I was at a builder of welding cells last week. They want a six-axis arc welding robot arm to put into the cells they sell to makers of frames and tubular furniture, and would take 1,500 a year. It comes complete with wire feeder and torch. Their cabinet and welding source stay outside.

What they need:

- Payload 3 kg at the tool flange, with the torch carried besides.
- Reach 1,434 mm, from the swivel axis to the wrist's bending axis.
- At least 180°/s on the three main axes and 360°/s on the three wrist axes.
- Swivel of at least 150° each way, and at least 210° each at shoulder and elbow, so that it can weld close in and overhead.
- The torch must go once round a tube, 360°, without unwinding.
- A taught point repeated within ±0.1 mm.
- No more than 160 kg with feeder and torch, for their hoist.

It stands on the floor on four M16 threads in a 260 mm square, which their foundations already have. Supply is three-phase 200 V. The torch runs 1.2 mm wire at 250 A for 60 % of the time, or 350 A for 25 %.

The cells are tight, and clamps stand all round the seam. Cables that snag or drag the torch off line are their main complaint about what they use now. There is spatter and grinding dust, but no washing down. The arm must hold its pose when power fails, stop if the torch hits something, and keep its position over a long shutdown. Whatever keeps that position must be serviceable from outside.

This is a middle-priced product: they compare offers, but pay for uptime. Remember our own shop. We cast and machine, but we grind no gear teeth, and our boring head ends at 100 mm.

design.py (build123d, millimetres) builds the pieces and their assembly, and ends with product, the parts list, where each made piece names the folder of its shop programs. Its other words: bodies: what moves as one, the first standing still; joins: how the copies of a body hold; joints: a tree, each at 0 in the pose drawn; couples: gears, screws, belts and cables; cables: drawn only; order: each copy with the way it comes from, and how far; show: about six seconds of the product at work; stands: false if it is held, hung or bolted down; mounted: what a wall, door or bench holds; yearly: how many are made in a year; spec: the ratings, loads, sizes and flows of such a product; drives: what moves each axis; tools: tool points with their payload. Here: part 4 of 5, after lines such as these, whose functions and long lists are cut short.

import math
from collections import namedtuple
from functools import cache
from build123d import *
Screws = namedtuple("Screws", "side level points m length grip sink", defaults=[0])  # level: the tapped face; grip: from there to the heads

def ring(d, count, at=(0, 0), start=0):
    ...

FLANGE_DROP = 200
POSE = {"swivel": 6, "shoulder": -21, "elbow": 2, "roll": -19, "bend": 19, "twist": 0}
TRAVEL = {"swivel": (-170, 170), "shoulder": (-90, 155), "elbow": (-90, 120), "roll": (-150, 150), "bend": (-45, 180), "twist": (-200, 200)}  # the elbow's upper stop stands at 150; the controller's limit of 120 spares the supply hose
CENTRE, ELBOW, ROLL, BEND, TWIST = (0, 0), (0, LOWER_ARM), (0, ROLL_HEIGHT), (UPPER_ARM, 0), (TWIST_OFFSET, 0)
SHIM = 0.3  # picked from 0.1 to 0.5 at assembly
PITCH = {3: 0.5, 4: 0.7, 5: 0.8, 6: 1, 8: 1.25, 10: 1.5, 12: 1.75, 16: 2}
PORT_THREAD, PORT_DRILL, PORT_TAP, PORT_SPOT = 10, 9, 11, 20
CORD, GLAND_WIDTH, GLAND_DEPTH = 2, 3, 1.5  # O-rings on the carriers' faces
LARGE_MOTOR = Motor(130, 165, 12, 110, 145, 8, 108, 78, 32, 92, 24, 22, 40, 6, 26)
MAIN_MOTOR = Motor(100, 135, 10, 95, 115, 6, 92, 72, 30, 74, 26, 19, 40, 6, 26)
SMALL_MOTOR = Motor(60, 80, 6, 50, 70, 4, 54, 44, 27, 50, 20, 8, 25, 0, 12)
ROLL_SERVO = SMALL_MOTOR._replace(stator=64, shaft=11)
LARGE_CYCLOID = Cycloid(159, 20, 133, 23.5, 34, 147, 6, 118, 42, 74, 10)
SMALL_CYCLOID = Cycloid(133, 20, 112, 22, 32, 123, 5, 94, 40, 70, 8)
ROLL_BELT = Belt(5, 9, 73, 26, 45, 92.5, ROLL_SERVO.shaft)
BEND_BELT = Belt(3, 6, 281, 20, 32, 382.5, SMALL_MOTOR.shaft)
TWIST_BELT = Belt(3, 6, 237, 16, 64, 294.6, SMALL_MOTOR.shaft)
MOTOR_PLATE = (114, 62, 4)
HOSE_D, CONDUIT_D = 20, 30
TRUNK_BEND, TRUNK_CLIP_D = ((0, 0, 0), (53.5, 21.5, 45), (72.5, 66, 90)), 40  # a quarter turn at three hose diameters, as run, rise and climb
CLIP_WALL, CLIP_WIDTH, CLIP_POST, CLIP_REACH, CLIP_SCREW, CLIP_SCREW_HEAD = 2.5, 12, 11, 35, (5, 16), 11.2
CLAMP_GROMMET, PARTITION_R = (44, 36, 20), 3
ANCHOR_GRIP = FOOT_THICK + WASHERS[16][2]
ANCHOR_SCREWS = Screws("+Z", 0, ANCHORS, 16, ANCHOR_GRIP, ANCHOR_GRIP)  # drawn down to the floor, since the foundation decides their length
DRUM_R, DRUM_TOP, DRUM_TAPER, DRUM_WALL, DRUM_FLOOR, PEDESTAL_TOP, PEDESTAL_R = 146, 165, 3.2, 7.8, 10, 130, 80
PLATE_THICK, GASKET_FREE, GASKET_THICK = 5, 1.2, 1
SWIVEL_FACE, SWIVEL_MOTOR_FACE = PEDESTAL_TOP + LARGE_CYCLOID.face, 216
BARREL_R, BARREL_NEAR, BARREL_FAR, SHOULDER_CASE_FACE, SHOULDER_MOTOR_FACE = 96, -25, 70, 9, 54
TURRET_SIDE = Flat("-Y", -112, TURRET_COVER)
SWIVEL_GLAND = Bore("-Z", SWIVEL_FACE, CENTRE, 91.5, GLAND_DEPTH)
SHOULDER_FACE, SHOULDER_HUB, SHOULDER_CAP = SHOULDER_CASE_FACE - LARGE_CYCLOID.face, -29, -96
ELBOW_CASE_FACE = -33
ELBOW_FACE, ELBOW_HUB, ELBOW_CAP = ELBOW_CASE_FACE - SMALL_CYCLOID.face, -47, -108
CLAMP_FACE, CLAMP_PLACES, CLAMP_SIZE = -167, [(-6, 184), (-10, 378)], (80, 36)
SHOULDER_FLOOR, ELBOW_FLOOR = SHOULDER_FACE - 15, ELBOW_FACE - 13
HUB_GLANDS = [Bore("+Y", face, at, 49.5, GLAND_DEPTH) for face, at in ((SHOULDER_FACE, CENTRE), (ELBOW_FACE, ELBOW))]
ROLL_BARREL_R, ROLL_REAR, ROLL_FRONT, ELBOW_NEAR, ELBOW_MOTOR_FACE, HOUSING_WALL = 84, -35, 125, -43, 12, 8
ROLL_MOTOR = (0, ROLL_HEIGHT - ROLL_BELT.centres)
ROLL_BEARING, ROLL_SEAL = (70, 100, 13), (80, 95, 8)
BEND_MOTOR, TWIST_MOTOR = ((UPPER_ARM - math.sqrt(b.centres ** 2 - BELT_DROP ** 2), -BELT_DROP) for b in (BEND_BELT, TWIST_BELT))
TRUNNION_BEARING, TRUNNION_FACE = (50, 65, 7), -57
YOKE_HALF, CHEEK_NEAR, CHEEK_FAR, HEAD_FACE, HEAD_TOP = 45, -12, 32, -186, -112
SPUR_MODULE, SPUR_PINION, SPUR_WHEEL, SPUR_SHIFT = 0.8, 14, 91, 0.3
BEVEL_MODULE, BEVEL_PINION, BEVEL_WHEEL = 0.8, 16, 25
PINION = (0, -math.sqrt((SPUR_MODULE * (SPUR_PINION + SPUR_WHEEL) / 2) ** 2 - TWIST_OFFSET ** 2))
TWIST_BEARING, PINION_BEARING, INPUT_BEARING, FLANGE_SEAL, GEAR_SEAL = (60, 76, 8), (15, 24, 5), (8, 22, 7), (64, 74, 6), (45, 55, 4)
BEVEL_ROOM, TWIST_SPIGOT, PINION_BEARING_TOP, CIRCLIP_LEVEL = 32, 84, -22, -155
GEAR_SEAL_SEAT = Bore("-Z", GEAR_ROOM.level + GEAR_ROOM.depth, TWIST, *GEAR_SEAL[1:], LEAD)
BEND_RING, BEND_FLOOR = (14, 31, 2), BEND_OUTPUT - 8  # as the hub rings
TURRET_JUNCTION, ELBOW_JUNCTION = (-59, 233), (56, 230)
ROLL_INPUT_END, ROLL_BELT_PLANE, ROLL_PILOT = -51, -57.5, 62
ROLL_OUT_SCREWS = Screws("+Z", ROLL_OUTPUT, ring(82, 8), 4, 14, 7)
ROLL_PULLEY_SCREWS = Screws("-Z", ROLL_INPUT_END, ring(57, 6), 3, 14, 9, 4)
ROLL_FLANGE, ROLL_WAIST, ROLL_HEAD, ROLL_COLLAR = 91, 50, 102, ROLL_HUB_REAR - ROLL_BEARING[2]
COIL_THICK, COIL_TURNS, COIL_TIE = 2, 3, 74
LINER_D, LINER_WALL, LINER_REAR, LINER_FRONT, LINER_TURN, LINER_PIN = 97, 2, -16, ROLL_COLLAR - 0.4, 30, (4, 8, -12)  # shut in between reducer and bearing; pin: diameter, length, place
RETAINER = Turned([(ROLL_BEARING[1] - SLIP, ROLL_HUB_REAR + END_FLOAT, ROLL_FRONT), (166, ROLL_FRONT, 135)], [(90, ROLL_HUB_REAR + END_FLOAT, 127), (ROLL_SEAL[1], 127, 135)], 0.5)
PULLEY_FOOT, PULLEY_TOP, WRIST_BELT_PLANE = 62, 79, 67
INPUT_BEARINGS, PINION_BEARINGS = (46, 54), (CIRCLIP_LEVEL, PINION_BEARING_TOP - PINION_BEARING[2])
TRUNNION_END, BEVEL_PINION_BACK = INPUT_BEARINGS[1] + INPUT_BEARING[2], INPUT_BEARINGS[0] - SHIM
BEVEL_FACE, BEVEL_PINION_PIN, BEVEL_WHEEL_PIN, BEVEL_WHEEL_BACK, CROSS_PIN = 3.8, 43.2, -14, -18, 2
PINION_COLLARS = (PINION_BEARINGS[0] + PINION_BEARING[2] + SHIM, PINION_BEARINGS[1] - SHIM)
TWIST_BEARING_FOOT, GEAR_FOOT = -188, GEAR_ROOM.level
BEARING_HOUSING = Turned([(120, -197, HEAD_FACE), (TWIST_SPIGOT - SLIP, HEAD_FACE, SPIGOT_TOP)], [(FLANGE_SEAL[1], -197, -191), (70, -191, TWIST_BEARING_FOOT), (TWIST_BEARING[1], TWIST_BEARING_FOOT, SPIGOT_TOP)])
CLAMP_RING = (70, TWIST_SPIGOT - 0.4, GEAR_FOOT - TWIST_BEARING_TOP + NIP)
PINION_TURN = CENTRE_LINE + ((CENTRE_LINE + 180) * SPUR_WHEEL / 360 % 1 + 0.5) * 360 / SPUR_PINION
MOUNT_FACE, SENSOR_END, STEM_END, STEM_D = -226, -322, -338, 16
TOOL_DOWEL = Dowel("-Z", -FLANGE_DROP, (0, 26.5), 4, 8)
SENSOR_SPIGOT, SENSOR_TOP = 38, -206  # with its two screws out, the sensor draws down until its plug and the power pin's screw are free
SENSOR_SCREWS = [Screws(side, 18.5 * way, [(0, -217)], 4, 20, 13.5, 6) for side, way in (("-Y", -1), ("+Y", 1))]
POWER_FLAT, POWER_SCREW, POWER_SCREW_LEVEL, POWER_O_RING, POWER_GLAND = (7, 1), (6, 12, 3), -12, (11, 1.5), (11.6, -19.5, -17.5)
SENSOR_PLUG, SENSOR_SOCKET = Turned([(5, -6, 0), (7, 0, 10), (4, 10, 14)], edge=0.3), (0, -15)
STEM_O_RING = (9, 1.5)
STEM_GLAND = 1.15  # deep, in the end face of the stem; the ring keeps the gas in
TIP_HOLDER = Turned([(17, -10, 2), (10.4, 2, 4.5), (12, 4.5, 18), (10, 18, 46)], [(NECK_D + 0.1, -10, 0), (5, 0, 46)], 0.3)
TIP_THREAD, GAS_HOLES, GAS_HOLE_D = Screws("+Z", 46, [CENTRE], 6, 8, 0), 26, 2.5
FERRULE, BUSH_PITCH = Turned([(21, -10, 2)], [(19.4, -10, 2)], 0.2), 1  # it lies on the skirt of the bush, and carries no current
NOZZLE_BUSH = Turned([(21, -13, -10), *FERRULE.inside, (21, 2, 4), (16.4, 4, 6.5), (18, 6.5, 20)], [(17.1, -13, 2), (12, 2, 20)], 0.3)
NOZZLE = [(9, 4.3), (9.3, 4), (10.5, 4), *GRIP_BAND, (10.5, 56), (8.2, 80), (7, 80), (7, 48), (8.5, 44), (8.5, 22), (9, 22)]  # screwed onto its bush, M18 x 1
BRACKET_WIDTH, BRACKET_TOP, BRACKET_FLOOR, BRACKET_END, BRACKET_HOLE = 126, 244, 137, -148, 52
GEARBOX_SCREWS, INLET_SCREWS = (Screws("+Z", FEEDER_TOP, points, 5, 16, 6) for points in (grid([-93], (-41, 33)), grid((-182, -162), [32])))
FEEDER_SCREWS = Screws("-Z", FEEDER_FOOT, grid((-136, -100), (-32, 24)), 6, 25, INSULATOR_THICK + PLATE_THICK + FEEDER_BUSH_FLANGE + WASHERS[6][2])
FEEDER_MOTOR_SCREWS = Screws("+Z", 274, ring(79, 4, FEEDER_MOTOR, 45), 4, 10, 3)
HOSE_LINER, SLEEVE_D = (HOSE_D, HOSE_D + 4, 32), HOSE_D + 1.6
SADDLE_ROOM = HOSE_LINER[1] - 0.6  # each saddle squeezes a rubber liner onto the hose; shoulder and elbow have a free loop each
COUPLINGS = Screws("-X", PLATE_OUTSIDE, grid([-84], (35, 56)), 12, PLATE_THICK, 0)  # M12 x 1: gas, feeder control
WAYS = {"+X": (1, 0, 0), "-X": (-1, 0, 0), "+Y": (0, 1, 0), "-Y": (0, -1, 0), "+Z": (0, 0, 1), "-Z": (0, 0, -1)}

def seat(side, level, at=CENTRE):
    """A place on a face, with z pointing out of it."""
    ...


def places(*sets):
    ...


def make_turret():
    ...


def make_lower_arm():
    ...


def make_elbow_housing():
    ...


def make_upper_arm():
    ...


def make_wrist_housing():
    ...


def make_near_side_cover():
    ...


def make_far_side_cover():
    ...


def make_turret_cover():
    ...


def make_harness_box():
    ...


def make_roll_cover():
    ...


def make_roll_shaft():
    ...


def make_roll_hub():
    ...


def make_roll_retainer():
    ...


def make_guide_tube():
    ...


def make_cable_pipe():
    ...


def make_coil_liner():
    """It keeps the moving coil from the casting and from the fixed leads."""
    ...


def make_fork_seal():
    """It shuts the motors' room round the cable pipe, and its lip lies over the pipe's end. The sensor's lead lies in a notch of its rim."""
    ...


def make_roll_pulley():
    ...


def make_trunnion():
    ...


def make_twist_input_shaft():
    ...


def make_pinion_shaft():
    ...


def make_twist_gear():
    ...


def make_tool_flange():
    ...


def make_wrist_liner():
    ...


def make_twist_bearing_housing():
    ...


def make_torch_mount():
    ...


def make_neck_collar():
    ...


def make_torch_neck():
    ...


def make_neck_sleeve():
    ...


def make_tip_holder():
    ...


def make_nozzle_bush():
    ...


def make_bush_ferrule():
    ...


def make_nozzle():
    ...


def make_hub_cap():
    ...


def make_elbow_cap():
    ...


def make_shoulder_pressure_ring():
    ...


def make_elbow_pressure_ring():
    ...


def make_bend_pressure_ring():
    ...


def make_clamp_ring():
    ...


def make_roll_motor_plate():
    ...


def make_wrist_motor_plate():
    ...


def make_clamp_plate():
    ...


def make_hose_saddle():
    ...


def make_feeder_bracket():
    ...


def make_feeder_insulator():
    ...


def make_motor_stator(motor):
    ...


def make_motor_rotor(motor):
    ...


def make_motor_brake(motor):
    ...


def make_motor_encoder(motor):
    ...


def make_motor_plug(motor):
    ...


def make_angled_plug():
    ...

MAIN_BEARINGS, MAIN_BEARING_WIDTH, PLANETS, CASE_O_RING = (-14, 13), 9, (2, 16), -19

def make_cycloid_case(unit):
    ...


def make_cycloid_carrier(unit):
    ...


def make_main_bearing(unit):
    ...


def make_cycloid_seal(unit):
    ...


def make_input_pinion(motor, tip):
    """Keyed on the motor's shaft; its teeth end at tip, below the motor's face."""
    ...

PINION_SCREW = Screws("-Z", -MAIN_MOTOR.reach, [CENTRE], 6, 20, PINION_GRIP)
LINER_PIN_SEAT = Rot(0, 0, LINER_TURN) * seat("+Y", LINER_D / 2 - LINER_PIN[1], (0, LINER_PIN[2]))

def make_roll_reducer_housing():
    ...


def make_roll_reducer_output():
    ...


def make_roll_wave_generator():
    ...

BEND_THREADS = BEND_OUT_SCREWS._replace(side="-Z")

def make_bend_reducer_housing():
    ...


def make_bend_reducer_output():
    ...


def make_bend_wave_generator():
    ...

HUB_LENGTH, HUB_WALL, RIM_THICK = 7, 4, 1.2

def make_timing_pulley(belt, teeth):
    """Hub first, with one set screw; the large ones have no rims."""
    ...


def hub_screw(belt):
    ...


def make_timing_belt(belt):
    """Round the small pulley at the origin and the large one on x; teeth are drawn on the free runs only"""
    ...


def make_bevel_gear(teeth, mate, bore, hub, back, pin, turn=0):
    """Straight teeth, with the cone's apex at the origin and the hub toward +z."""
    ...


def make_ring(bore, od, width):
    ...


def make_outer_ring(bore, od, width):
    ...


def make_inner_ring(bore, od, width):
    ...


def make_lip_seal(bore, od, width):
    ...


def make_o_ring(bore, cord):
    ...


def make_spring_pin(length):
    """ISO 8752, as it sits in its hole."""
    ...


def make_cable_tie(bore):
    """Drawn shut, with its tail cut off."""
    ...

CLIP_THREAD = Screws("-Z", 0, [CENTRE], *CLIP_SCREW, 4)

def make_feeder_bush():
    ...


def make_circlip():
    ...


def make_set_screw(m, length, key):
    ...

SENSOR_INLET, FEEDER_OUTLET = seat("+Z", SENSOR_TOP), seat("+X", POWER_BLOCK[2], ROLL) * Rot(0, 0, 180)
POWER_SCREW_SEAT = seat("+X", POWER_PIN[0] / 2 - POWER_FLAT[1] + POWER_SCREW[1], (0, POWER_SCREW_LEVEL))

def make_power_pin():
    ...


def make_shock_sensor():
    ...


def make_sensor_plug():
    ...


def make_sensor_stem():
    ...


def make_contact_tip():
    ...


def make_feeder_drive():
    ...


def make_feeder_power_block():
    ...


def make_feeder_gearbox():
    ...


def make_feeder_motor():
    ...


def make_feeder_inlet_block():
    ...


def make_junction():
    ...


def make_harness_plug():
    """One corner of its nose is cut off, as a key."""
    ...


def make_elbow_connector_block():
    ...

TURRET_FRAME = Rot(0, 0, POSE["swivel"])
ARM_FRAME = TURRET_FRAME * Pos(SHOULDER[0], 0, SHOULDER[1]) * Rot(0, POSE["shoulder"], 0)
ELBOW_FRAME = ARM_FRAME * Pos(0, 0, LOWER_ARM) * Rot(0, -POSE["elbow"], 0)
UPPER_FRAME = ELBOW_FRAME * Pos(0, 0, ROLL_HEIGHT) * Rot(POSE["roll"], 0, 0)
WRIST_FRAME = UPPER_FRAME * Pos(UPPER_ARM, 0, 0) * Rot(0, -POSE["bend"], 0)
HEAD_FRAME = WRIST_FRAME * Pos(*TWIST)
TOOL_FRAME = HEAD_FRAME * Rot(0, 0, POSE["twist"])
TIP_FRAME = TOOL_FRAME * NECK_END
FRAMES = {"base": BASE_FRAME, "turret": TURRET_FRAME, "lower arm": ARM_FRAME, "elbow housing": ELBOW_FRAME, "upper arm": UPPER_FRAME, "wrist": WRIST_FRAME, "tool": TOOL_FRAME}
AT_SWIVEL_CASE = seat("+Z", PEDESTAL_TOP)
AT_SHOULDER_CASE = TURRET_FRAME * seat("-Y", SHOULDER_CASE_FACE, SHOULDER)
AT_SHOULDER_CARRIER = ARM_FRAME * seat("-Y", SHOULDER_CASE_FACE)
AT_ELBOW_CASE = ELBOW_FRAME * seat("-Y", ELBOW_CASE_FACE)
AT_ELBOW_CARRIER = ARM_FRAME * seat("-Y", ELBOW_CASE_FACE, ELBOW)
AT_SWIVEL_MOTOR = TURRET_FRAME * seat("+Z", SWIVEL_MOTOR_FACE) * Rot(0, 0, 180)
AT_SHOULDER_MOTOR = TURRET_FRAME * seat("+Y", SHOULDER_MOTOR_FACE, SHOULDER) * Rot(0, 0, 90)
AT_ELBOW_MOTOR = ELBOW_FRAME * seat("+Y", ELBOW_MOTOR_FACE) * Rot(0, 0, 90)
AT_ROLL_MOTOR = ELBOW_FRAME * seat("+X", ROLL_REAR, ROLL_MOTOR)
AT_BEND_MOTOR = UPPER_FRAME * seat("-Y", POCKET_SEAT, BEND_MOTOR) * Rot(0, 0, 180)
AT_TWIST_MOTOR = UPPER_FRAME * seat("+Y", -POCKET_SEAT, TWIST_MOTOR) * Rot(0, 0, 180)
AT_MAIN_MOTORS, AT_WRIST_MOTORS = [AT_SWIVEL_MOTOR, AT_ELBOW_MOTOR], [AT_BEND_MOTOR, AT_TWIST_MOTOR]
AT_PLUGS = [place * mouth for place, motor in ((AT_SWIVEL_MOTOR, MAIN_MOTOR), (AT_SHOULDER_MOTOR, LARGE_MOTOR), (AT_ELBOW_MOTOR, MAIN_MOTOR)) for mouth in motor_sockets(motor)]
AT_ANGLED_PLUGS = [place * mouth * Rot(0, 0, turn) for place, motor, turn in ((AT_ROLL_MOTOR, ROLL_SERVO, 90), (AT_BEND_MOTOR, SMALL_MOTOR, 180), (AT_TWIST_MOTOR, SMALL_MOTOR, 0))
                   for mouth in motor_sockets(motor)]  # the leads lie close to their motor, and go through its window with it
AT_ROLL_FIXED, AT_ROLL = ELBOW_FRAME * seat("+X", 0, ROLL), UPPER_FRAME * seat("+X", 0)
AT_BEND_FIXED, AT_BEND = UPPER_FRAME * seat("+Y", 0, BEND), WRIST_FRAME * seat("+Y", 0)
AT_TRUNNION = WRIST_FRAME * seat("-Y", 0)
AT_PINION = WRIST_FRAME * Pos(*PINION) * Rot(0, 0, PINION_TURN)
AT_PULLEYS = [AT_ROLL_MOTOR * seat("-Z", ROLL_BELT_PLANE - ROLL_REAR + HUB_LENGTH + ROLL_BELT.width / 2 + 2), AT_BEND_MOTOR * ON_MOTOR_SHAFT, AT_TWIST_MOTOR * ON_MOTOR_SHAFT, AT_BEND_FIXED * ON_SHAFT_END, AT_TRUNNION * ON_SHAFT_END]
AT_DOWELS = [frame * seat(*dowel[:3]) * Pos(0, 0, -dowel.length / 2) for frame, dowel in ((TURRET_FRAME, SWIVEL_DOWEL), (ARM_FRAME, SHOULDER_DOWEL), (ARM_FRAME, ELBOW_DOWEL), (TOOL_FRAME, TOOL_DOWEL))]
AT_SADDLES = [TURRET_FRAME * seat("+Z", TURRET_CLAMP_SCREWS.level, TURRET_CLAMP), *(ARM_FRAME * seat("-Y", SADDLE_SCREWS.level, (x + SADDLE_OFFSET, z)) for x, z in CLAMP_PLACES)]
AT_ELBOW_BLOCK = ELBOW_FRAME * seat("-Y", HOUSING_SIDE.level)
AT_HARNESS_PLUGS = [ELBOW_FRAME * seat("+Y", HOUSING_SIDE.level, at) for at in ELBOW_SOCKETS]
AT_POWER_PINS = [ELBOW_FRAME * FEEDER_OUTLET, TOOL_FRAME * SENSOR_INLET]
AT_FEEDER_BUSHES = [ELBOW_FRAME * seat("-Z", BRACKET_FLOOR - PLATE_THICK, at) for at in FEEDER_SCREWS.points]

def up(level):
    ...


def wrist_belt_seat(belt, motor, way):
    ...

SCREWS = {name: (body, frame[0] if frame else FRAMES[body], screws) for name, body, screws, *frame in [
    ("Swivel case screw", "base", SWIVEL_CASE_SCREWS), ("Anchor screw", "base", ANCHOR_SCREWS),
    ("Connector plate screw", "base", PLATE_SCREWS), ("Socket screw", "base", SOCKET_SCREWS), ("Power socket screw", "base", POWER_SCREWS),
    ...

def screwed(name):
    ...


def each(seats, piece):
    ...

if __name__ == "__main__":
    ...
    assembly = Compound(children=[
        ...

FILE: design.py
        AT_SHOULDER_CASE * make_cycloid_case(LARGE_CYCLOID),  # Shoulder reducer case-1
        AT_SHOULDER_CARRIER * make_cycloid_carrier(LARGE_CYCLOID),  # Shoulder reducer carrier-1
        *each([AT_SHOULDER_CASE * up(z) for z in MAIN_BEARINGS], make_main_bearing(LARGE_CYCLOID)),  # Shoulder main bearing
        AT_SHOULDER_CASE * seat("-Z", LARGE_CYCLOID.nose) * make_cycloid_seal(LARGE_CYCLOID),  # Shoulder lip seal-1
        AT_SHOULDER_CASE * up(CASE_O_RING) * make_o_ring(LARGE_CYCLOID.spigot - 3.5, 2),  # Shoulder reducer O-ring-1
        AT_ELBOW_CASE * make_cycloid_case(SMALL_CYCLOID),  # Elbow reducer case-1
        AT_ELBOW_CARRIER * make_cycloid_carrier(SMALL_CYCLOID),  # Elbow reducer carrier-1
        *each([AT_ELBOW_CASE * up(z) for z in MAIN_BEARINGS], make_main_bearing(SMALL_CYCLOID)),  # Elbow main bearing
        AT_ELBOW_CASE * seat("-Z", SMALL_CYCLOID.nose) * make_cycloid_seal(SMALL_CYCLOID),  # Elbow lip seal-1
        AT_ELBOW_CASE * up(CASE_O_RING) * make_o_ring(SMALL_CYCLOID.spigot - 3.5, 2),  # Elbow reducer O-ring-1
        AT_SWIVEL_MOTOR * make_input_pinion(MAIN_MOTOR, PEDESTAL_TOP + PLANETS[0] - SWIVEL_MOTOR_FACE),  # Swivel input pinion-1
        AT_SHOULDER_MOTOR * make_input_pinion(LARGE_MOTOR, SHOULDER_CASE_FACE - PLANETS[1] - SHOULDER_MOTOR_FACE),  # Shoulder input pinion-1
        AT_ELBOW_MOTOR * make_input_pinion(MAIN_MOTOR, ELBOW_CASE_FACE - PLANETS[1] - ELBOW_MOTOR_FACE),  # Elbow input pinion-1

        *each(AT_MAIN_MOTORS, make_motor_stator(MAIN_MOTOR)),  # Main motor stator
        *each(AT_MAIN_MOTORS, make_motor_rotor(MAIN_MOTOR)),  # Main motor rotor
        *each(AT_MAIN_MOTORS, make_motor_brake(MAIN_MOTOR)),  # Main motor brake
        *each(AT_MAIN_MOTORS, make_motor_encoder(MAIN_MOTOR)),  # Main motor encoder
        *each([place * up(-3) for place in AT_MAIN_MOTORS], make_o_ring(MAIN_MOTOR.spigot - 2.5, 1.5)),  # Main motor O-ring
        AT_SHOULDER_MOTOR * make_motor_stator(LARGE_MOTOR),  # Shoulder motor stator-1
        AT_SHOULDER_MOTOR * make_motor_rotor(LARGE_MOTOR),  # Shoulder motor rotor-1
        AT_SHOULDER_MOTOR * make_motor_brake(LARGE_MOTOR),  # Shoulder motor brake-1
        AT_SHOULDER_MOTOR * make_motor_encoder(LARGE_MOTOR),  # Shoulder motor encoder-1
        AT_SHOULDER_MOTOR * up(-3) * make_o_ring(LARGE_MOTOR.spigot - 2.5, 1.5),  # Shoulder motor O-ring-1
        AT_ROLL_MOTOR * make_motor_stator(ROLL_SERVO),  # Roll motor stator-1
        AT_ROLL_MOTOR * make_motor_rotor(ROLL_SERVO),  # Roll motor rotor-1
        AT_ROLL_MOTOR * make_motor_brake(ROLL_SERVO),  # Roll motor brake-1
        AT_ROLL_MOTOR * make_motor_encoder(ROLL_SERVO),  # Roll motor encoder-1
        *each(AT_WRIST_MOTORS, make_motor_stator(SMALL_MOTOR)),  # Wrist motor stator
        *each(AT_WRIST_MOTORS, make_motor_rotor(SMALL_MOTOR)),  # Wrist motor rotor
        *each(AT_WRIST_MOTORS, make_motor_brake(SMALL_MOTOR)),  # Wrist motor brake
        *each(AT_WRIST_MOTORS, make_motor_encoder(SMALL_MOTOR)),  # Wrist motor encoder
        *each(AT_PLUGS, make_motor_plug(MAIN_MOTOR)),  # Round plug
        *each(AT_ANGLED_PLUGS, make_angled_plug()),  # Angled plug

        TURRET_FRAME * make_turret(),  # Turret-1
        TURRET_FRAME * make_turret_cover(),  # Turret cover-1
        TURRET_FRAME * seat("-Y", TURRET_SIDE.level, TURRET_JUNCTION) * Rot(0, 0, 90) * make_junction(),  # Connector block-1
        ARM_FRAME * make_lower_arm(),  # Lower arm-1
        ARM_FRAME * seat("-Y", SHOULDER_FLOOR) * make_shoulder_pressure_ring(),  # Shoulder pressure ring-1
        ARM_FRAME * seat("-Y", ELBOW_FLOOR, ELBOW) * make_elbow_pressure_ring(),  # Elbow pressure ring-1
        ARM_FRAME * seat("-Y", SHOULDER_CAP) * make_hub_cap(),  # Hub cap-1
        ARM_FRAME * seat("-Y", ELBOW_CAP, ELBOW) * make_elbow_cap(),  # Elbow cap-1
        *each([ARM_FRAME * seat("-Y", CLAMP_FACE, at) for at in CLAMP_PLACES], make_clamp_plate()),  # Clamp plate
        *each(AT_SADDLES, make_hose_saddle()),  # Hose saddle
        *each([place * seat("+Y", -HOSE_LINER[2] / 2, (0, SADDLE_ROOM / 2)) for place in AT_SADDLES], make_ring(*HOSE_LINER)),  # Hose liner

        ELBOW_FRAME * make_elbow_housing(),  # Elbow housing-1
        ELBOW_FRAME * make_harness_box(),  # Harness box-1
        AT_ELBOW_BLOCK * make_elbow_connector_block(),  # Elbow connector block-1
        *each(AT_HARNESS_PLUGS, make_harness_plug()),  # Harness plug
        ELBOW_FRAME * make_roll_cover(),  # Roll cover-1
        AT_ROLL_FIXED * make_roll_reducer_housing(),  # Roll reducer housing-1
        AT_ROLL * make_roll_reducer_output(),  # Roll reducer output-1
        AT_ROLL_FIXED * make_roll_wave_generator(),  # Roll wave generator-1
        AT_ROLL_FIXED * make_roll_pulley(),  # Roll pulley-1
        AT_PULLEYS[0] * make_timing_pulley(ROLL_BELT, ROLL_BELT.small),  # Roll motor pulley-1
        ELBOW_FRAME * seat("+X", ROLL_BELT_PLANE - ROLL_BELT.width / 2, ROLL_MOTOR) * Rot(0, 0, 90) * make_timing_belt(ROLL_BELT),  # Roll belt-1
        AT_ROLL_MOTOR * up(-MOTOR_PLATE[2]) * make_roll_motor_plate(),  # Roll motor plate-1
        AT_ROLL * make_guide_tube(),  # Guide tube-1
        AT_ROLL * make_roll_shaft(),  # Roll shaft-1
        AT_ROLL * Pos(0, COIL_THICK / 2 + 0.1, COIL_TIE) * make_cable_tie(ROLL_WAIST + COIL_THICK + 0.2),  # Coil tie-1
        AT_ROLL_FIXED * Rot(0, 0, LINER_TURN) * make_coil_liner(),  # Coil liner-1
        AT_ROLL_FIXED * LINER_PIN_SEAT * make_ring(0, *LINER_PIN[:2]),  # Liner pin-1
        AT_ROLL_FIXED * up(ROLL_COLLAR) * make_outer_ring(*ROLL_BEARING),  # Roll bearing outer ring-1
        AT_ROLL * up(ROLL_COLLAR) * make_inner_ring(*ROLL_BEARING),  # Roll bearing inner ring-1
        AT_ROLL_FIXED * make_roll_retainer(),  # Roll retainer-1
        AT_ROLL_FIXED * seat("-Z", RETAINER.inside[-1][2]) * make_lip_seal(*ROLL_SEAL),  # Roll seal-1
        AT_ROLL * make_roll_hub(),  # Roll hub-1
        AT_ROLL * make_cable_pipe(),  # Cable pipe-1
        AT_ROLL * make_fork_seal(),  # Fork seal-1
        ELBOW_FRAME * make_feeder_bracket(),  # Feeder bracket-1
        ELBOW_FRAME * up(BRACKET_FLOOR) * make_feeder_insulator(),  # Feeder insulator-1
        *each(AT_FEEDER_BUSHES, make_feeder_bush()),  # Feeder bush
        ELBOW_FRAME * make_feeder_drive(),  # Wire feeder-1
        ELBOW_FRAME * make_feeder_gearbox(),  # Feeder gearbox-1
        ELBOW_FRAME * make_feeder_motor(),  # Feeder motor-1
        ELBOW_FRAME * make_feeder_inlet_block(),  # Feeder inlet block-1
        ELBOW_FRAME * make_feeder_power_block(),  # Feeder power block-1
        *each(AT_POWER_PINS, make_power_pin()),  # Power pin
        *each([place * up(sum(POWER_GLAND[1:]) / 2) for place in AT_POWER_PINS], make_o_ring(*POWER_O_RING)),  # Power pin O-ring
        *each([place * POWER_SCREW_SEAT for place in AT_POWER_PINS], make_set_screw(*POWER_SCREW)),  # Power pin screw

        UPPER_FRAME * make_upper_arm(),  # Upper arm-1
        UPPER_FRAME * make_near_side_cover(),  # Near side cover-1
        UPPER_FRAME * make_far_side_cover(),  # Far side cover-1
        *each([place * up(-MOTOR_PLATE[2]) for place in AT_WRIST_MOTORS], make_wrist_motor_plate()),  # Wrist motor plate
        AT_PULLEYS[1] * make_timing_pulley(BEND_BELT, BEND_BELT.small),  # Bend motor pulley-1

        AT_PULLEYS[2] * make_timing_pulley(TWIST_BELT, TWIST_BELT.small),  # Twist motor pulley-1
        AT_PULLEYS[3] * make_timing_pulley(BEND_BELT, BEND_BELT.large),  # Bend pulley-1
        AT_PULLEYS[4] * make_timing_pulley(TWIST_BELT, TWIST_BELT.large),  # Twist pulley-1
        *each([place * hub_screw(belt) for place, belt in zip(AT_PULLEYS, (ROLL_BELT, *2 * (BEND_BELT, TWIST_BELT)))], make_set_screw(4, 4, 2)),  # Pulley set screw
        wrist_belt_seat(BEND_BELT, BEND_MOTOR, 1) * make_timing_belt(BEND_BELT),  # Bend belt-1
        wrist_belt_seat(TWIST_BELT, TWIST_MOTOR, -1) * make_timing_belt(TWIST_BELT),  # Twist belt-1
        AT_BEND_FIXED * make_bend_reducer_housing(),  # Bend reducer housing-1
        AT_BEND * make_bend_reducer_output(),  # Bend reducer output-1
        AT_BEND_FIXED * make_bend_wave_generator(),  # Bend wave generator-1
        AT_TRUNNION * seat("-Z", -TRUNNION_FACE) * make_outer_ring(*TRUNNION_BEARING),  # Trunnion bearing outer ring-1
        AT_TRUNNION * seat("-Z", -TRUNNION_FACE) * make_inner_ring(*TRUNNION_BEARING),  # Trunnion bearing inner ring-1

        WRIST_FRAME * make_wrist_housing(),  # Wrist housing-1
        WRIST_FRAME * seat("-Y", BEND_FLOOR) * make_bend_pressure_ring(),  # Bend pressure ring-1
        AT_TRUNNION * make_trunnion(),  # Trunnion-1
        AT_TRUNNION * up(-CHEEK_NEAR) * make_ring(0, BEVEL_ROOM, 5),  # Sealing cap-1
        *each([AT_TRUNNION * up(z) for z in INPUT_BEARINGS], make_outer_ring(*INPUT_BEARING)),  # Input bearing outer ring
        *each([AT_TRUNNION * up(z) for z in INPUT_BEARINGS], make_inner_ring(*INPUT_BEARING)),  # Input bearing inner ring
        AT_TRUNNION * make_twist_input_shaft(),  # Twist input shaft-1
        AT_TRUNNION * seat("-Z", PULLEY_FOOT) * make_ring(8, 14, PULLEY_FOOT - TRUNNION_END),  # Pulley spacer-1
        AT_TRUNNION * up(BEVEL_PINION_BACK) * make_ring(8, 14, SHIM),  # Bevel shim-1
        AT_TRUNNION * up(-PINION[1]) * make_bevel_gear(BEVEL_PINION, BEVEL_WHEEL, 5, 10, BEVEL_PINION_BACK + PINION[1], BEVEL_PINION_PIN + PINION[1]),  # Bevel pinion-1
        AT_TRUNNION * seat("+X", 5, (0, BEVEL_PINION_PIN)) * make_spring_pin(10),  # Pinion cross pin-1
        AT_PINION * Rot(180, 0, 0) * make_bevel_gear(BEVEL_WHEEL, BEVEL_PINION, 8, 14, -BEVEL_WHEEL_BACK, -BEVEL_WHEEL_PIN, 90 + 180 / BEVEL_WHEEL + PINION_TURN),  # Bevel wheel-1
        AT_PINION * seat("+X", 7, (0, BEVEL_WHEEL_PIN)) * make_spring_pin(14),  # Wheel cross pin-1
        AT_PINION * make_pinion_shaft(),  # Pinion shaft-1
        *each([AT_PINION * seat(side, z) for side, z in zip(("-Z", "+Z"), PINION_COLLARS)], make_ring(15.1, 18, SHIM)),  # Pinion shim
        *each([AT_PINION * up(z) for z in PINION_BEARINGS], make_outer_ring(*PINION_BEARING)),  # Pinion bearing outer ring
        *each([AT_PINION * up(z) for z in PINION_BEARINGS], make_inner_ring(*PINION_BEARING)),  # Pinion bearing inner ring
        AT_PINION * seat("-Z", CIRCLIP_LEVEL) * make_circlip(),  # Circlip-1
        HEAD_FRAME * seat("-Z", GEAR_SEAL_SEAT.level + GEAR_SEAL[2]) * make_lip_seal(*GEAR_SEAL),  # Gear seal-1
        HEAD_FRAME * up(GEAR_FOOT - CLAMP_RING[2]) * make_clamp_ring(),  # Clamp ring-1
        HEAD_FRAME * make_twist_bearing_housing(),  # Twist bearing housing-1
        HEAD_FRAME * up(BEARING_HOUSING.inside[0][1]) * make_lip_seal(*FLANGE_SEAL),  # Flange seal-1
        HEAD_FRAME * up(TWIST_BEARING_FOOT) * make_outer_ring(*TWIST_BEARING),  # Twist bearing outer ring-1
        TOOL_FRAME * up(TWIST_BEARING_FOOT) * make_inner_ring(*TWIST_BEARING),  # Twist bearing inner ring-1
        TOOL_FRAME * make_twist_gear(),  # Twist gear-1
        TOOL_FRAME * make_tool_flange(),  # Tool flange-1
        TOOL_FRAME * make_wrist_liner(),  # Wrist liner-1

        AT_DOWELS[3] * make_ring(0, TOOL_DOWEL.d, TOOL_DOWEL.length),  # Tool dowel-1
        TOOL_FRAME * make_torch_mount(),  # Torch mount-1
        TOOL_FRAME * make_shock_sensor(),  # Shock sensor-1
        TOOL_FRAME * make_sensor_stem(),  # Shock sensor stem-1
        TOOL_FRAME * Pos(*SENSOR_SOCKET, SENSOR_TOP) * make_sensor_plug(),  # Sensor plug-1
        TOOL_FRAME * up(STEM_END + STEM_GLAND / 2) * make_o_ring(*STEM_O_RING),  # Neck O-ring-1
        TOOL_FRAME * make_neck_collar(),  # Neck collar-1
        TOOL_FRAME * make_torch_neck(),  # Torch neck-1
        TOOL_FRAME * make_neck_sleeve(),  # Neck sleeve-1
        TIP_FRAME * make_tip_holder(),  # Tip holder-1
        TIP_FRAME * make_nozzle_bush(),  # Nozzle bush-1
        TIP_FRAME * make_bush_ferrule(),  # Bush ferrule-1
        TIP_FRAME * up(TIP_THREAD.level) * make_contact_tip(),  # Contact tip-1
        TIP_FRAME * make_nozzle(),  # Nozzle-1

        *screwed("Swivel case screw"),  # Swivel case screw
        *screwed("Anchor screw"),  # Anchor screw
        *screwed("Connector plate screw"),  # Connector plate screw
        *screwed("Socket screw"),  # Socket screw
        *screwed("Power socket screw"),  # Power socket screw
        *screwed("Board screw"),  # Board screw
        *screwed("Holder screw"),  # Holder screw
        *screwed("Earth screw"),  # Earth screw
        *screwed("Base earth screw"),  # Base earth screw
        *screwed("Arm earth screw"),  # Arm earth screw
        *screwed("Hatch screw"),  # Hatch screw
        *screwed("Swivel stop screw"),  # Swivel stop screw
        *screwed("Front stop screw"),  # Front stop screw
        *screwed("Elbow stop screw"),  # Elbow stop screw
        *screwed("Rear stop screw"),  # Rear stop screw
        *screwed("Turret screw"),  # Turret screw
        *screwed("Swivel motor screw"),  # Swivel motor screw
        *screwed("Shoulder case screw"),  # Shoulder case screw
        *screwed("Shoulder motor screw"),  # Shoulder motor screw
        *screwed("Turret saddle screw"),  # Turret saddle screw
        *screwed("Turret cover screw"),  # Turret cover screw
        *screwed("Turret junction screw"),  # Turret junction screw
        *screwed("Shoulder hub screw"),  # Shoulder hub screw
        *screwed("Elbow hub screw"),  # Elbow hub screw
        *screwed("Shoulder cap screw"),  # Shoulder cap screw
        *screwed("Elbow cap screw"),  # Elbow cap screw
        *screwed("Clamp plate screw"),  # Clamp plate screw
        *screwed("Saddle screw"),  # Saddle screw
        *screwed("Elbow case screw"),  # Elbow case screw
        *screwed("Elbow motor screw"),  # Elbow motor screw
        *screwed("Roll case screw"),  # Roll case screw
        *screwed("Roll plate screw"),  # Roll plate screw
        *screwed("Roll cover screw"),  # Roll cover screw
        *screwed("Retainer screw"),  # Retainer screw
        *screwed("Harness box screw"),  # Harness box screw
        *screwed("Elbow junction screw"),  # Elbow junction screw
        *screwed("Bracket screw"),  # Bracket screw
        *screwed("Feeder screw"),  # Feeder screw
        *screwed("Feeder gearbox screw"),  # Feeder gearbox screw
        *screwed("Feeder motor screw"),  # Feeder motor screw
        *screwed("Inlet block screw"),  # Inlet block screw
        *screwed("Roll motor screw"),  # Roll motor screw
        *screwed("Roll pulley screw"),  # Roll pulley screw
        *screwed("Roll shaft screw"),  # Roll shaft screw
        *screwed("Upper arm screw"),  # Upper arm screw
        *screwed("Near cover screw"),  # Near cover screw
        *screwed("Far cover screw"),  # Far cover screw
        *screwed("Twist plate screw"),  # Twist plate screw
        *screwed("Bend plate screw"),  # Bend plate screw
        *screwed("Bend motor screw"),  # Bend motor screw
        *screwed("Twist motor screw"),  # Twist motor screw
        *screwed("Bend case screw"),  # Bend case screw
        *screwed("Bend output screw"),  # Bend output screw
        *screwed("Trunnion screw"),  # Trunnion screw
        *screwed("Head screw"),  # Head screw
        *screwed("Gear screw"),  # Gear screw
        *screwed("Tool screw"),  # Tool screw
        *screwed("Near sensor screw"),  # Near sensor screw
        *screwed("Far sensor screw"),  # Far sensor screw
        *screwed("Collar screw"),  # Collar screw
        *screwed("Swivel pinion screw"),  # Swivel pinion screw
        *screwed("Shoulder pinion screw"),  # Shoulder pinion screw
        *screwed("Elbow pinion screw"),  # Elbow pinion screw
    ])


# Pieces

BLUE, BLACK, STEEL, ZINC = "#2b80ee paint", "#23241c paint", "bright steel", "zinc steel"
CAST, SHEET, PLATE = "aluminium A356", "steel DC01", "mild steel S235"  # the four A356 links are solution treated and aged to T6


def threads(*sets):
    return [{"male": False, "d": s.m, "pitch": PITCH[s.m], "from": place.position, "to": (place * up(s.grip - s.length - 1)).position} for s in sets for place in places(s)]


def thread(male, d, pitch, start, end):
    return [{"male": male, "d": d, "pitch": pitch, "from": (0, 0, start), "to": (0, 0, end)}]


def pin_thread(mouth):
    (m, length, _), head = POWER_SCREW, mouth * POWER_SCREW_SEAT
    return [{"male": False, "d": m, "pitch": PITCH[m], "from": head.position, "to": (head * up(1 - length)).position}]


def unit(name, *parts):
    """The pieces of one bought unit, each as its name, material, finish, grams and threads."""
    return {piece: {"bought": name, "material": material, "finish": finish, "grams": grams, **({"threads": more[0]} if more else {})} for piece, material, finish, grams, *more in parts}


def motor_unit(name, rating, motor, grams):
    seal = "shaft oil seal, " if motor.key else ""  # the keyed shafts stand in a reducer's grease
    return unit(f"AC servo motor 200 V {rating}, with {seal}24 V spring brake and absolute encoder",
                (f"{name} stator", "steel", BLACK, round(0.56 * grams)), (f"{name} rotor", "steel", STEEL, round(0.22 * grams), *[threads(PINION_SCREW)] * bool(motor.key)),
                (f"{name} brake", "steel", BLACK, round(0.18 * grams)), (f"{name} encoder", "aluminium", BLACK, round(0.04 * grams)))


def cycloid_unit(axis, size, ratio, torque, grams):
    name, out = axis.capitalize(), Screws("+Z", size.face, ring(size.out_circle, 8, start=22.5), size.out_screw, 17, 0)
    return {f"{name} reducer O-ring": {"bought": f"ORING {size.spigot - 3.5:g}x2"}, **unit(
        f"cycloidal reducer {size.od} across, {ratio} to 1, {torque} N m, with main bearings, lip seal and input gear",
        (f"{name} reducer case", "steel", "blackened steel", round(0.3 * grams)), (f"{name} reducer carrier", "steel", STEEL, round(0.56 * grams), threads(out)),
        (f"{name} main bearing", "steel", STEEL, round(0.05 * grams)), (f"{name} lip seal", "rubber NBR", "black rubber", 20), (f"{name} input pinion", "steel", STEEL, round(0.04 * grams)))}


def bearing_unit(name, kind, sizes, grams):
    return unit("{} {} x {} x {}".format(kind, *sizes), (f"{name} outer ring", "bearing steel", STEEL, round(0.72 * grams, 1)), (f"{name} inner ring", "bearing steel", STEEL, round(0.22 * grams, 1)))


def belt_units(name, belt, pulleys):
    hub = [{"male": False, "d": 4, "pitch": PITCH[4], "from": (belt.bore / 2 + HUB_WALL, 0, HUB_LENGTH / 2), "to": (belt.bore / 2, 0, HUB_LENGTH / 2)}]
    pieces = unit(f"timing belt HTD {belt.pitch}M, {belt.width} wide, endless, {belt.pitch * belt.teeth} long", (f"{name} belt", "rubber", "black rubber", 12))
    for piece, teeth in zip(pulleys, (belt.small, belt.large)):
        pieces |= unit(f"timing pulley HTD {belt.pitch}M, {teeth} teeth, {belt.width} mm belt, bore {belt.bore}", (piece, "aluminium 6061", "aluminium", round(4 + (teeth * belt.pitch) ** 2 / 500), hub))
    return pieces


RATIO = {"swivel": 105, "shoulder": 141, "elbow": 126, "roll": 50, "bend": 50}  # of the reducers
PIECES = {name: {"folder": name.lower().replace(" ", "_"), "material": material, "finish": finish, **({"threads": more[0]} if more else {})} for name, material, finish, *more in [
    ("Base", "cast iron", BLUE), ("Turret", "cast iron", BLUE), ("Lower arm", CAST, BLUE), ("Elbow housing", CAST, BLUE), ("Upper arm", CAST, BLUE), ("Wrist housing", CAST, BLUE),
    ("Turret cover", CAST, BLUE), ("Harness box", CAST, BLUE), ("Roll cover", CAST, BLUE), ("Near side cover", CAST, BLUE), ("Far side cover", CAST, BLUE),
    ("Hub cap", "aluminium 5052-H32", BLUE), ("Elbow cap", "aluminium 5052-H32", BLUE), ("Connector plate", PLATE, ZINC), ("Plate gasket", "rubber NBR", "black rubber"), ("Battery holder", SHEET, ZINC),
    ("Battery hatch", PLATE, ZINC), ("Hatch gasket", "rubber NBR", "black rubber"), ("Stop pin", "alloy steel 42CrMo4", ZINC),
    ("Battery board", "FR4", "green plastic"), ("Stop pad", "TPU", "#2b80ee plastic"), ("Clamp plate", PLATE, ZINC), ("Hose saddle", SHEET, ZINC),
    ("Roll motor plate", PLATE, ZINC), ("Wrist motor plate", PLATE, ZINC), ("Feeder bracket", PLATE, ZINC), ("Feeder insulator", "acetal (POM)", "white plastic"),
    ("Shoulder pressure ring", "steel C45", "blackened steel"), ("Elbow pressure ring", "steel C45", "blackened steel"), ("Bend pressure ring", "steel C45", "blackened steel"),
    ("Cable shelf", "acetal (POM)", "white plastic"), ("Cable pipe", "acetal (POM)", "black plastic"), ("Coil liner", "acetal (POM)", "white plastic"), ("Fork seal", "silicone", "black rubber"),
    ("Roll pulley", "aluminium 6061-T6", "aluminium"), ("Guide tube", "acetal (POM)", "white plastic"), ("Roll shaft", "steel C45", "blackened steel"),
    ("Roll retainer", "aluminium 6061-T6", BLUE), ("Roll hub", "alloy steel 42CrMo4", "blackened steel"), ("Trunnion", "alloy steel 42CrMo4", STEEL),
    ("Twist input shaft", "alloy steel 42CrMo4", STEEL), ("Pinion shaft", "case-hardening steel 16MnCr5", STEEL), ("Twist gear", "alloy steel 42CrMo4", STEEL),
    ("Clamp ring", SHEET, STEEL), ("Twist bearing housing", "aluminium 6061-T6", "#55582e paint"), ("Tool flange", "alloy steel 42CrMo4", "blackened steel"),
    ("Wrist liner", "acetal (POM)", "white plastic"), ("Torch mount", "phenolic laminate", "black plastic"), ("Neck collar", "brass C360", "brass"), ("Torch neck", "copper", "copper"),
    ("Tip holder", "brass C360", "brass", thread(True, 12, BUSH_PITCH, *TIP_HOLDER.outside[2][1:])),
    ("Nozzle", "copper", "nickel", thread(False, 18, BUSH_PITCH, NOZZLE[1][1], NOZZLE[-1][1]))]}
PIECES["Rear stop pad"] = {**PIECES["Stop pad"], "finish": "black rubber"}
for bought in (
        motor_unit("Main motor", "750 W, 2.39 N m", MAIN_MOTOR, 5000), motor_unit("Shoulder motor", "1300 W, 4.1 N m", LARGE_MOTOR, 7400),
        motor_unit("Roll motor", "200 W, 0.64 N m", ROLL_SERVO, 1300), motor_unit("Wrist motor", "100 W, 0.32 N m", SMALL_MOTOR, 900),
        cycloid_unit("swivel", LARGE_CYCLOID, RATIO["swivel"], 412, 6500), cycloid_unit("shoulder", LARGE_CYCLOID, RATIO["shoulder"], 412, 6500), cycloid_unit("elbow", SMALL_CYCLOID, RATIO["elbow"], 245, 4000),
        unit("strain wave reducer, large-bore unit 32, 50 to 1, 44 N m, bore 50, sealed and greased for life", ("Roll reducer housing", "steel", "grey steel", 1400),
             ("Roll reducer output", "steel", STEEL, 500, threads(ROLL_OUT_SCREWS)), ("Roll wave generator", "steel", STEEL, 400, threads(ROLL_PULLEY_SCREWS))),
        unit("strain wave reducer, flat unit 17, 50 to 1, 16 N m, with input shaft, sealed and greased for life", ("Bend reducer housing", "steel", "grey steel", 240),
             ("Bend reducer output", "steel", STEEL, 110, threads(BEND_THREADS)), ("Bend wave generator", "steel", STEEL, 60)),
        belt_units("Roll", ROLL_BELT, ["Roll motor pulley"]), belt_units("Bend", BEND_BELT, ["Bend motor pulley", "Bend pulley"]), belt_units("Twist", TWIST_BELT, ["Twist motor pulley", "Twist pulley"]),
        bearing_unit("Roll bearing", "crossed roller bearing, sealed, split inner ring, grease groove,", ROLL_BEARING, 350), bearing_unit("Twist bearing", "crossed roller bearing", TWIST_BEARING, 94),
        bearing_unit("Trunnion bearing", "ball bearing 6810-2RS,", TRUNNION_BEARING, 52), bearing_unit("Input bearing", "ball bearing 608-2RS,", INPUT_BEARING, 12), bearing_unit("Pinion bearing", "ball bearing 6802-2RS,", PINION_BEARING, 7),
        *(unit("rotary shaft seal {} x {} x {}, nbr".format(*size), (name, "rubber NBR", "black rubber", 12)) for name, size in (("Roll seal", ROLL_SEAL), ("Gear seal", GEAR_SEAL), ("Flange seal", FLANGE_SEAL))),
        unit("slit cable grommet 32 x 13 for one lead of 8, cr", ("Grommet", "rubber CR", "black rubber", 12)), unit("slit cable grommet 32 x 13 for leads of 8 and 5, cr", ("Twin grommet", "rubber CR", "black rubber", 12)),
        *(unit(f"slotted spring pin ISO 8752 2 x {length}, heavy duty, 2.82 kN", (name, "spring steel", "blackened steel", round(0.0146 * length, 2))) for name, length in (("Pinion cross pin", 10), ("Wheel cross pin", 14))),
        unit("slit cable grommet 66 x 9 with a lip, for leads of 20, 18 and 13, cr", ("Trunk grommet", "rubber CR", "black rubber", 48)),
        unit("slit clamp grommet {} x {} x {} for conduit of 30, cr".format(*CLAMP_GROMMET), ("Clamp grommet", "rubber CR", "black rubber", 22)),
        unit("cable tie 4.8 x 250", ("Coil tie", "PA6", "black plastic", 1.3)),
        unit("slit rubber sleeve {} x {} x {}, cr".format(*HOSE_LINER), ("Hose liner", "rubber CR", "black rubber", 5)),
        *(unit(f"stand-off conduit clip {bore}, lined, with an M5 insert", (name, "PA6", "black plastic", 8, threads(CLIP_THREAD))) for name, bore in (("Conduit clip", CONDUIT_D), ("Trunk clip", TRUNK_CLIP_D))),
        unit("insulating shoulder bush M6 x 5", ("Feeder bush", "PA6-GF30", "black plastic", 0.6)),
        unit("shim ring DIN 988 8 x 14 x 0.3", ("Bevel shim", "steel", STEEL, 0.25)), unit("shim ring 15 x 18 x 0.3", ("Pinion shim", "steel", STEEL, 0.18)),
        unit("heat-shrink sleeve, silicone 250 C, 25 to 14 x 1", ("Neck sleeve", "silicone", "black rubber", 4)),
        unit("torch nozzle insulator M12 x 1 to M18 x 1, glass-mica for 400 C, with a brass ferrule", ("Bush ferrule", "brass", "brass", 5),
             ("Nozzle bush", "glass-mica ceramic", "black plastic", 11, thread(False, 12, BUSH_PITCH, *NOZZLE_BUSH.inside[-1][1:]) + thread(True, 18, BUSH_PITCH, *NOZZLE_BUSH.outside[-1][1:]))),
        {"Turret O-ring": {"bought": f"ORING {SWIVEL_GLAND.d - CORD}x{CORD}"}, "Hub O-ring": {"bought": f"ORING {HUB_GLANDS[0].d - CORD}x{CORD}"}},
        unit("O-ring {} x {}, fkm".format(*STEM_O_RING), ("Neck O-ring", "rubber FKM", "black rubber", 0.1)),
        unit("end cap seal 32 x 5, nbr", ("Sealing cap", "rubber NBR", "black rubber", 6)), unit("internal circlip DIN 472 24 x 1.2", ("Circlip", "spring steel", "blackened steel", 1)),
        unit("straight bevel gear, module 0.8, 16 teeth, hardened", ("Bevel pinion", "steel", STEEL, 5)), unit("straight bevel gear, module 0.8, 25 teeth, hardened", ("Bevel wheel", "steel", STEEL, 13)),
        unit("grease nipple DIN 71412 A M10x1", ("Grease nipple", "steel", ZINC, 7, thread(True, PORT_THREAD, 1, 0, -5.5))), unit("screw plug DIN 906 M10x1", ("Vent plug", "steel", ZINC, 4, thread(True, PORT_THREAD, 1, 0, -8))),
        unit("keyed circular plug, size 18, 250 V 23 A", ("Round plug", "aluminium", "#4a4c2a paint", 40)), unit("keyed rectangular plug with a latch, 250 V, up to 6 poles of 16 A", ("Harness plug", "PA6", "white plastic", 2)),
        unit("keyed miniature plug, angled, 250 V 5 A", ("Angled plug", "PA6", "black plastic", 2)),
        unit("rectangular connector socket, size 16 B, 9 poles of 40 A, 24 of 10 A and earth, 250 V", ("Power socket", "aluminium", ZINC, 260)),
        unit("flanged connector socket, shell size 22, 41 poles, 50 V 5 A", ("Signal socket", "aluminium", ZINC, 80)),
        unit("flanged welding cable socket, one pole, 35 to 50 mm2, 350 A", ("Welding socket", "brass", "black plastic", 120)),
        unit("bulkhead gas coupling M12 x 1 for a tube of 6", ("Gas coupling", "brass", "brass", 20, thread(True, COUPLINGS.m, 1, 0, -PLATE_THICK - 1))),
        unit("panel socket M12 x 1, 4 poles, 63 V 12 A", ("Feeder socket", "brass", "nickel", 18, thread(True, COUPLINGS.m, 1, 0, -PLATE_THICK - 1))),
        unit("block of four keyed connectors, 250 V, each with 6 poles of 23 A or 18 of 5 A", ("Connector block", "PA6", "white plastic", 40)),
        unit("block of nine keyed connectors, 250 V, each with up to 6 poles of 16 A", ("Elbow connector block", "PA6", "white plastic", 45)), unit("ring terminal M4", ("Earth terminal", "copper", "tin", 0.35)),
        unit("shim ring DIN 988 8 x 14 x 1", ("Pulley spacer", "steel", STEEL, 0.8)), unit("spacer sleeve 3.2 x 6 x 5", ("Board spacer", "PA6", "white plastic", 0.2)), unit("lithium primary battery pack 3.6 V 2 Ah, fused, with lead and plug", ("Battery pack", "plastic", "grey plastic", 22)),
        unit("four-roll wire feeder 24 V 80 W", ("Wire feeder", "PA6-GF30", "black plastic", 900, threads(FEEDER_SCREWS, GEARBOX_SCREWS)), ("Feeder inlet block", "aluminium", "#4b4f5a paint", 900, threads(INLET_SCREWS)),
             ("Feeder gearbox", "aluminium", "aluminium", 600, threads(FEEDER_MOTOR_SCREWS)), ("Feeder motor", "steel", BLACK, 1500), ("Feeder power block", "brass", "brass", 170, pin_thread(FEEDER_OUTLET))),
        unit("torch shock sensor, 24 V break contact", ("Shock sensor", "aluminium", "aluminium", 480, threads(*SENSOR_SCREWS) + pin_thread(SENSOR_INLET)), ("Shock sensor stem", "brass", "black plastic", 130)),
        unit("power pin 14 x 22 of a torch cable, 350 A, crimped on", ("Power pin", "brass", "brass", 90)), unit("keyed miniature round plug, 2 poles, 30 V 1 A", ("Sensor plug", "PA6", "black plastic", 1)),
        {"Power pin O-ring": {"bought": "ORING {}x{}".format(*POWER_O_RING)}, "Power pin screw": {"bought": "ISO4026 M{}x{}".format(*POWER_SCREW)}},
        unit("contact tip M6 x 40 for wire 1.2", ("Contact tip", "copper", "copper", 14, thread(True, 6, 1, 0, -8))),
        {f"{name} motor O-ring": {"bought": f"ORING {motor.spigot - 2.5}x1.5"} for name, motor in (("Main", MAIN_MOTOR), ("Shoulder", LARGE_MOTOR))},
        {"Carrier dowel": {"bought": "ISO2338 6x12"}, "Tool dowel": {"bought": "ISO2338 4x8"}, "Liner pin": {"bought": "ISO2338 4x8"}, "Slot washer": {"bought": "ISO7089 M4"}, "Pulley set screw": {"bought": "ISO4026 M4x4"}},
        {"Anchor washer": {"bought": "ISO7089 M16", "finish": "blackened steel"}, "Neck washer": {"bought": "ISO7089 M5"}, "Feeder washer": {"bought": "ISO7089 M6"}, "Grease plug": {"bought": "ISO4026 M6x6", "finish": BLUE}},
        {name: {"bought": "ISO10642 M{}x{}".format(*CLIP_SCREW)} for name in ("Shelf screw", "Clip screw")},
        {name: {"bought": f"ISO4762 M{s.m}x{s.length}", "finish": BLUE if name.split()[-2] in ("cover", "box") or name == "Elbow cap screw" else "blackened steel"} for name, (_, _, s) in SCREWS.items()}):
    PIECES |= bought
PIECES |= unit("foundation screw M16 with cap head", ("Anchor screw", "steel", "blackened steel", 75, thread(True, ANCHOR_SCREWS.m, PITCH[ANCHOR_SCREWS.m], 0, -ANCHOR_GRIP)))
PIECES["Rear stop screw"]["finish"] = ZINC
for name in ("Roll belt", "Bend belt", "Twist belt", "Circlip"):
    PIECES[name]["flexible"] = True


# Bodies and joins

def named(*pieces):
    """Copies by name; a piece without a number means its first copy."""
    return [p if p[-1].isdigit() or p[0] == "@" else p + "-1" for p in pieces]


def copies(piece, *numbers):
    return [f"{piece}-{k}" for k in numbers or range(1, len(SCREWS[piece][2].points) + 1)]


def first(piece, count):
    return copies(piece, *range(1, count + 1))


def motor_case(name, k):
    return [f"{name} motor {part}-{k}" for part in ("stator", "brake", "encoder")]


def reducer_case(name):
    return named(f"{name} reducer case", f"{name} lip seal", *copies(f"{name} main bearing", 1, 2))


def washers(k):
    return copies("Slot washer", *range(4 * k - 3, 4 * k + 1))


def torch_cable_end(k):
    return [f"Power pin{part}-{k}" for part in ("", " O-ring", " screw")]


def rings(name, k=1):
    return [f"{name} bearing {which} ring-{k}" for which in ("outer", "inner")]


BODIES = {
    "base": named("Base", "Plate gasket", "Connector plate", "Power socket", "Signal socket", "Welding socket", *first("Earth terminal", 2), "Battery hatch", "Hatch gasket", *copies("Board spacer", 1, 2, 3, 4), "Battery board",
                  *copies("Battery pack", 1, 2), "Battery holder", "Vent plug", *reducer_case("Swivel"), "Swivel reducer O-ring",
                  "Gas coupling", "Feeder socket", "Cable shelf", *first("Shelf screw", 3), "Trunk clip", "Clip screw", *first("Anchor washer", 4)),
    "turret": named("Turret", "Turret cover", "Connector block", "Swivel reducer carrier", "Carrier dowel", *motor_case("Main", 1), "Main motor O-ring", *motor_case("Shoulder", 1), "Shoulder motor O-ring",
                    *reducer_case("Shoulder"), "Shoulder reducer O-ring", *copies("Round plug", 1, 2, 3, 4), *first("Stop pad", 2), "Rear stop pad",
                    *copies("Stop pin", 1, 2, 4), "Twin grommet", "Trunk grommet", "Clamp grommet", "Hose saddle", "Hose liner", *copies("Grease nipple", 1, 2), "Turret O-ring"),
    "lower arm": named("Lower arm", "Shoulder reducer carrier", "Elbow reducer carrier", *copies("Carrier dowel", 2, 3), "Hub cap", "Elbow cap", *copies("Clamp plate", 1, 2), *copies("Hose saddle", 2, 3),
                       "Stop pad-3", "Stop pin-3", *copies("Hub O-ring", 1, 2), *copies("Vent plug", 2, 3), "Shoulder pressure ring", "Elbow pressure ring",
                       *copies("Hose liner", 2, 3), *first("Conduit clip", 2), *copies("Clip screw", 2, 3), "Earth terminal-3"),
    "elbow housing": named("Elbow housing", "Harness box", "Roll cover", "Elbow connector block", *reducer_case("Elbow"), "Elbow reducer O-ring", *motor_case("Main", 2), "Main motor O-ring-2", *copies("Round plug", 5, 6),
                           "Grease nipple-3", *copies("Grommet", 1, 2), *washers(1), "Roll reducer housing", *motor_case("Roll", 1), *first("Angled plug", 2), "Roll motor plate", "Roll belt", "Roll bearing outer ring", "Roll retainer", "Roll seal",
                           "Feeder bracket", "Feeder insulator", "Wire feeder", "Feeder gearbox", "Feeder motor", "Feeder inlet block", *first("Feeder bush", 4), *first("Feeder washer", 4), "Clamp grommet-2", "Grease plug",
                           *first("Harness plug", 9), "Coil liner", "Liner pin", "Feeder power block", *torch_cable_end(1)),
    "upper arm": named("Upper arm", "Near side cover", "Far side cover", "Roll reducer output", "Guide tube", "Roll shaft", "Roll bearing inner ring", "Roll hub", *motor_case("Wrist", 1), *motor_case("Wrist", 2),
                       *copies("Angled plug", 3, 4, 5, 6), *washers(2), *washers(3), *copies("Wrist motor plate", 1, 2), "Bend belt", "Twist belt", "Bend reducer housing", "Trunnion bearing outer ring",
                       "Cable pipe", "Fork seal", "Coil tie", *first("Neck washer", 8)),
    "wrist": named("Wrist housing", "Bend reducer output", "Trunnion", "Trunnion bearing inner ring", "Sealing cap", *copies("Input bearing outer ring", 1, 2), *copies("Pinion bearing outer ring", 1, 2),
                   "Circlip", "Gear seal", "Clamp ring", "Twist bearing housing", "Flange seal", "Twist bearing outer ring", "Bend pressure ring", *copies("Grease plug", 2, 3, 4, 5)),
    "tool": named("Tool flange", "Twist gear", "Twist bearing inner ring", "Tool dowel", "Wrist liner", "Torch mount", "Shock sensor", "Shock sensor stem", "Neck O-ring", "Neck collar", "Torch neck",
                  "Neck sleeve", "Tip holder", "Nozzle bush", "Bush ferrule", "Contact tip", "Nozzle", "Sensor plug", *torch_cable_end(2)),
    "swivel rotor": named("Main motor rotor-1", "Swivel input pinion"),
    "shoulder rotor": named("Shoulder motor rotor", "Shoulder input pinion"),
    "elbow rotor": named("Main motor rotor-2", "Elbow input pinion"),
    "roll input": named("Roll wave generator", "Roll pulley"),
    "roll rotor": named("Roll motor rotor", "Roll motor pulley", "Pulley set screw-1"),
    "bend input": named("Bend wave generator", "Bend pulley", "Pulley set screw-4"),
    "bend rotor": named("Wrist motor rotor-1", "Bend motor pulley", "Pulley set screw-2"),
    "twist pinion": named("Pinion shaft", "Bevel wheel", "Wheel cross pin", *first("Pinion shim", 2), *copies("Pinion bearing inner ring", 1, 2)),
    "twist input": named("Twist input shaft", "Bevel pinion", "Pinion cross pin", "Bevel shim", "Pulley spacer", "Twist pulley", "Pulley set screw-5", *copies("Input bearing inner ring", 1, 2)),
    "twist rotor": named("Wrist motor rotor-2", "Twist motor pulley", "Pulley set screw-3")}
for name, (body, _, _) in SCREWS.items():
    BODIES[body] += copies(name)

# Faces that close a grease room without an O-ring (twist bearing housing, trunnion, roll retainer) and the flanges of the round sockets get liquid gasket, which is not listed as a join
# Lip seals, the sealing cap, grommets, dowels and spring pins are drawn at their nominal size; their oversize comes with the bought part
PLUGGED = [part for motor in (("Main", 1), ("Shoulder", 1), ("Main", 2), ("Roll", 1), ("Wrist", 1), ("Wrist", 2)) for part in motor_case(*motor)[::2]]
JOINS = [[*named(a, b), "press"] for a, b in [
    *zip(first("Round plug", 6) + first("Angled plug", 6), PLUGGED), *((plug, "Elbow connector block") for plug in first("Harness plug", 9)), ("Sensor plug", "Shock sensor"),
    *zip([*first("Stop pad", 3), "Rear stop pad"], first("Stop pin", 4)),
    ("Liner pin", "Roll reducer housing"), ("Fork seal", "Upper arm"), ("Fork seal", "Cable pipe"), ("Trunk grommet", "Turret"),
    ("Carrier dowel-1", "Swivel reducer carrier"), ("Carrier dowel-2", "Shoulder reducer carrier"), ("Carrier dowel-3", "Elbow reducer carrier"), ("Tool dowel", "Tool flange"),
    ("Roll seal", "Roll retainer"), ("Gear seal", "Wrist housing"), ("Flange seal", "Twist bearing housing"), ("Sealing cap", "Wrist housing"),
    ("Roll bearing inner ring", "Roll shaft"), ("Twist bearing inner ring", "Tool flange"), ("Trunnion bearing inner ring", "Trunnion"),
    *((f"Pinion bearing inner ring-{k}", "Pinion shaft") for k in (1, 2)), *((f"Input bearing outer ring-{k}", "Trunnion") for k in (1, 2)),
    ("Pinion cross pin", "Bevel pinion"), ("Wheel cross pin", "Bevel wheel"), ("Twin grommet", "Turret"), *((grommet, "Elbow housing") for grommet in copies("Grommet", 1, 2))]]
# The neck's fittings are silver brazed with a flame, since soft solder would not bear the arc's heat
JOINS += [[*named(fitting, "Torch neck"), "solder"] for fitting in ("Neck collar", "Tip holder")]
JOINS += [[*named("Coil tie", "Roll shaft"), "tie"]]


# Joints and drives

def way(frame, side):
    return (frame * Pos(WAYS[side])).position - frame.position


def hinge(name, on, moves, frame, side="+Z"):
    travel = {"range": [end - POSE[name] for end in TRAVEL[name]]} if name in TRAVEL else {}
    return {"name": name, "type": "hinge", "on": on, "moves": moves, "at": frame.position, "axis": way(frame, side), **travel}


JOINTS = [
    hinge("swivel", "base", "turret", AT_SWIVEL_CASE), hinge("shoulder", "turret", "lower arm", ARM_FRAME, "+Y"), hinge("elbow", "lower arm", "elbow housing", ELBOW_FRAME, "-Y"),
    hinge("roll", "elbow housing", "upper arm", UPPER_FRAME, "+X"), hinge("bend", "upper arm", "wrist", WRIST_FRAME, "-Y"), hinge("twist", "wrist", "tool", TOOL_FRAME * up(-FLANGE_DROP)),
    *(hinge(body, on, body, frame) for body, on, frame in [
        ("swivel rotor", "turret", AT_SWIVEL_MOTOR), ("shoulder rotor", "turret", AT_SHOULDER_MOTOR), ("elbow rotor", "elbow housing", AT_ELBOW_MOTOR),
        ("roll input", "elbow housing", AT_ROLL_FIXED), ("roll rotor", "elbow housing", AT_ROLL_MOTOR), ("bend input", "upper arm", AT_BEND_FIXED), ("bend rotor", "upper arm", AT_BEND_MOTOR),
        ("twist pinion", "wrist", AT_PINION), ("twist input", "wrist", AT_TRUNNION), ("twist rotor", "upper arm", AT_TWIST_MOTOR)])]

COUPLES = [
    *({"follows": f"{axis} rotor", "drive": axis, "ratio": RATIO[axis], "between": named(f"{axis.capitalize()} input pinion", f"{axis.capitalize()} reducer carrier"), "unit": True} for axis in ("swivel", "shoulder", "elbow")),
    *({"follows": f"{axis} input", "drive": axis, "ratio": sense * RATIO[axis], "between": named(f"{axis.capitalize()} wave generator", f"{axis.capitalize()} reducer output"), "unit": True} for axis, sense in (("roll", -1), ("bend", 1))),
    {"follows": "twist pinion", "drive": "twist", "ratio": -SPUR_WHEEL / SPUR_PINION, "between": named("Pinion shaft", "Twist gear")},
    {"follows": "twist input", "drive": "twist pinion", "ratio": BEVEL_WHEEL / BEVEL_PINION, "between": named("Bevel pinion", "Bevel wheel")},
    *({"follows": f"{axis.lower()} rotor", "drive": f"{axis.lower()} input", "between": named(f"{axis} motor pulley", f"{axis} pulley"), "belt": f"{axis} belt-1"} for axis in ("Roll", "Bend", "Twist"))]
# Motor torque x ratio x 0.8 for the cycloidal reducers, x 0.6 for the strain wave ones and x 0.7 for the twist train, or the gearing's own rating where that is lower
# The seals on the roll reducer's large input shaft first take an estimated 0.39 of the 1.11 N m that the belt brings
DRIVES = [{"joint": joint, "by": [f"{motor} motor stator-{k}", f"{motor} motor rotor-{k}"], "rated": rated, "peak": peak, "speed": speed, "brake": True} for joint, motor, k, rated, peak, speed in [
    ("swivel", "Main", 1, 200, 600, 220), ("shoulder", "Shoulder", 1, 412, 1020, 200), ("elbow", "Main", 2, 240, 610, 220),
    ("roll", "Roll", 1, 21, 87, 410), ("bend", "Wrist", 1, 15, 34, 410), ("twist", "Wrist", 2, 9, 15, 610)]]
DRIVES[-1]["with"] = "bend"


# Cables

def via(body, *points):
    return [[body, (FRAMES[body] * Pos(p)).position] for p in points]


def held(body, point, side):
    """A point where a terminal, a clamp or a bore sets the heading."""
    return [[*via(body, point)[0], way(FRAMES[body], side)]]
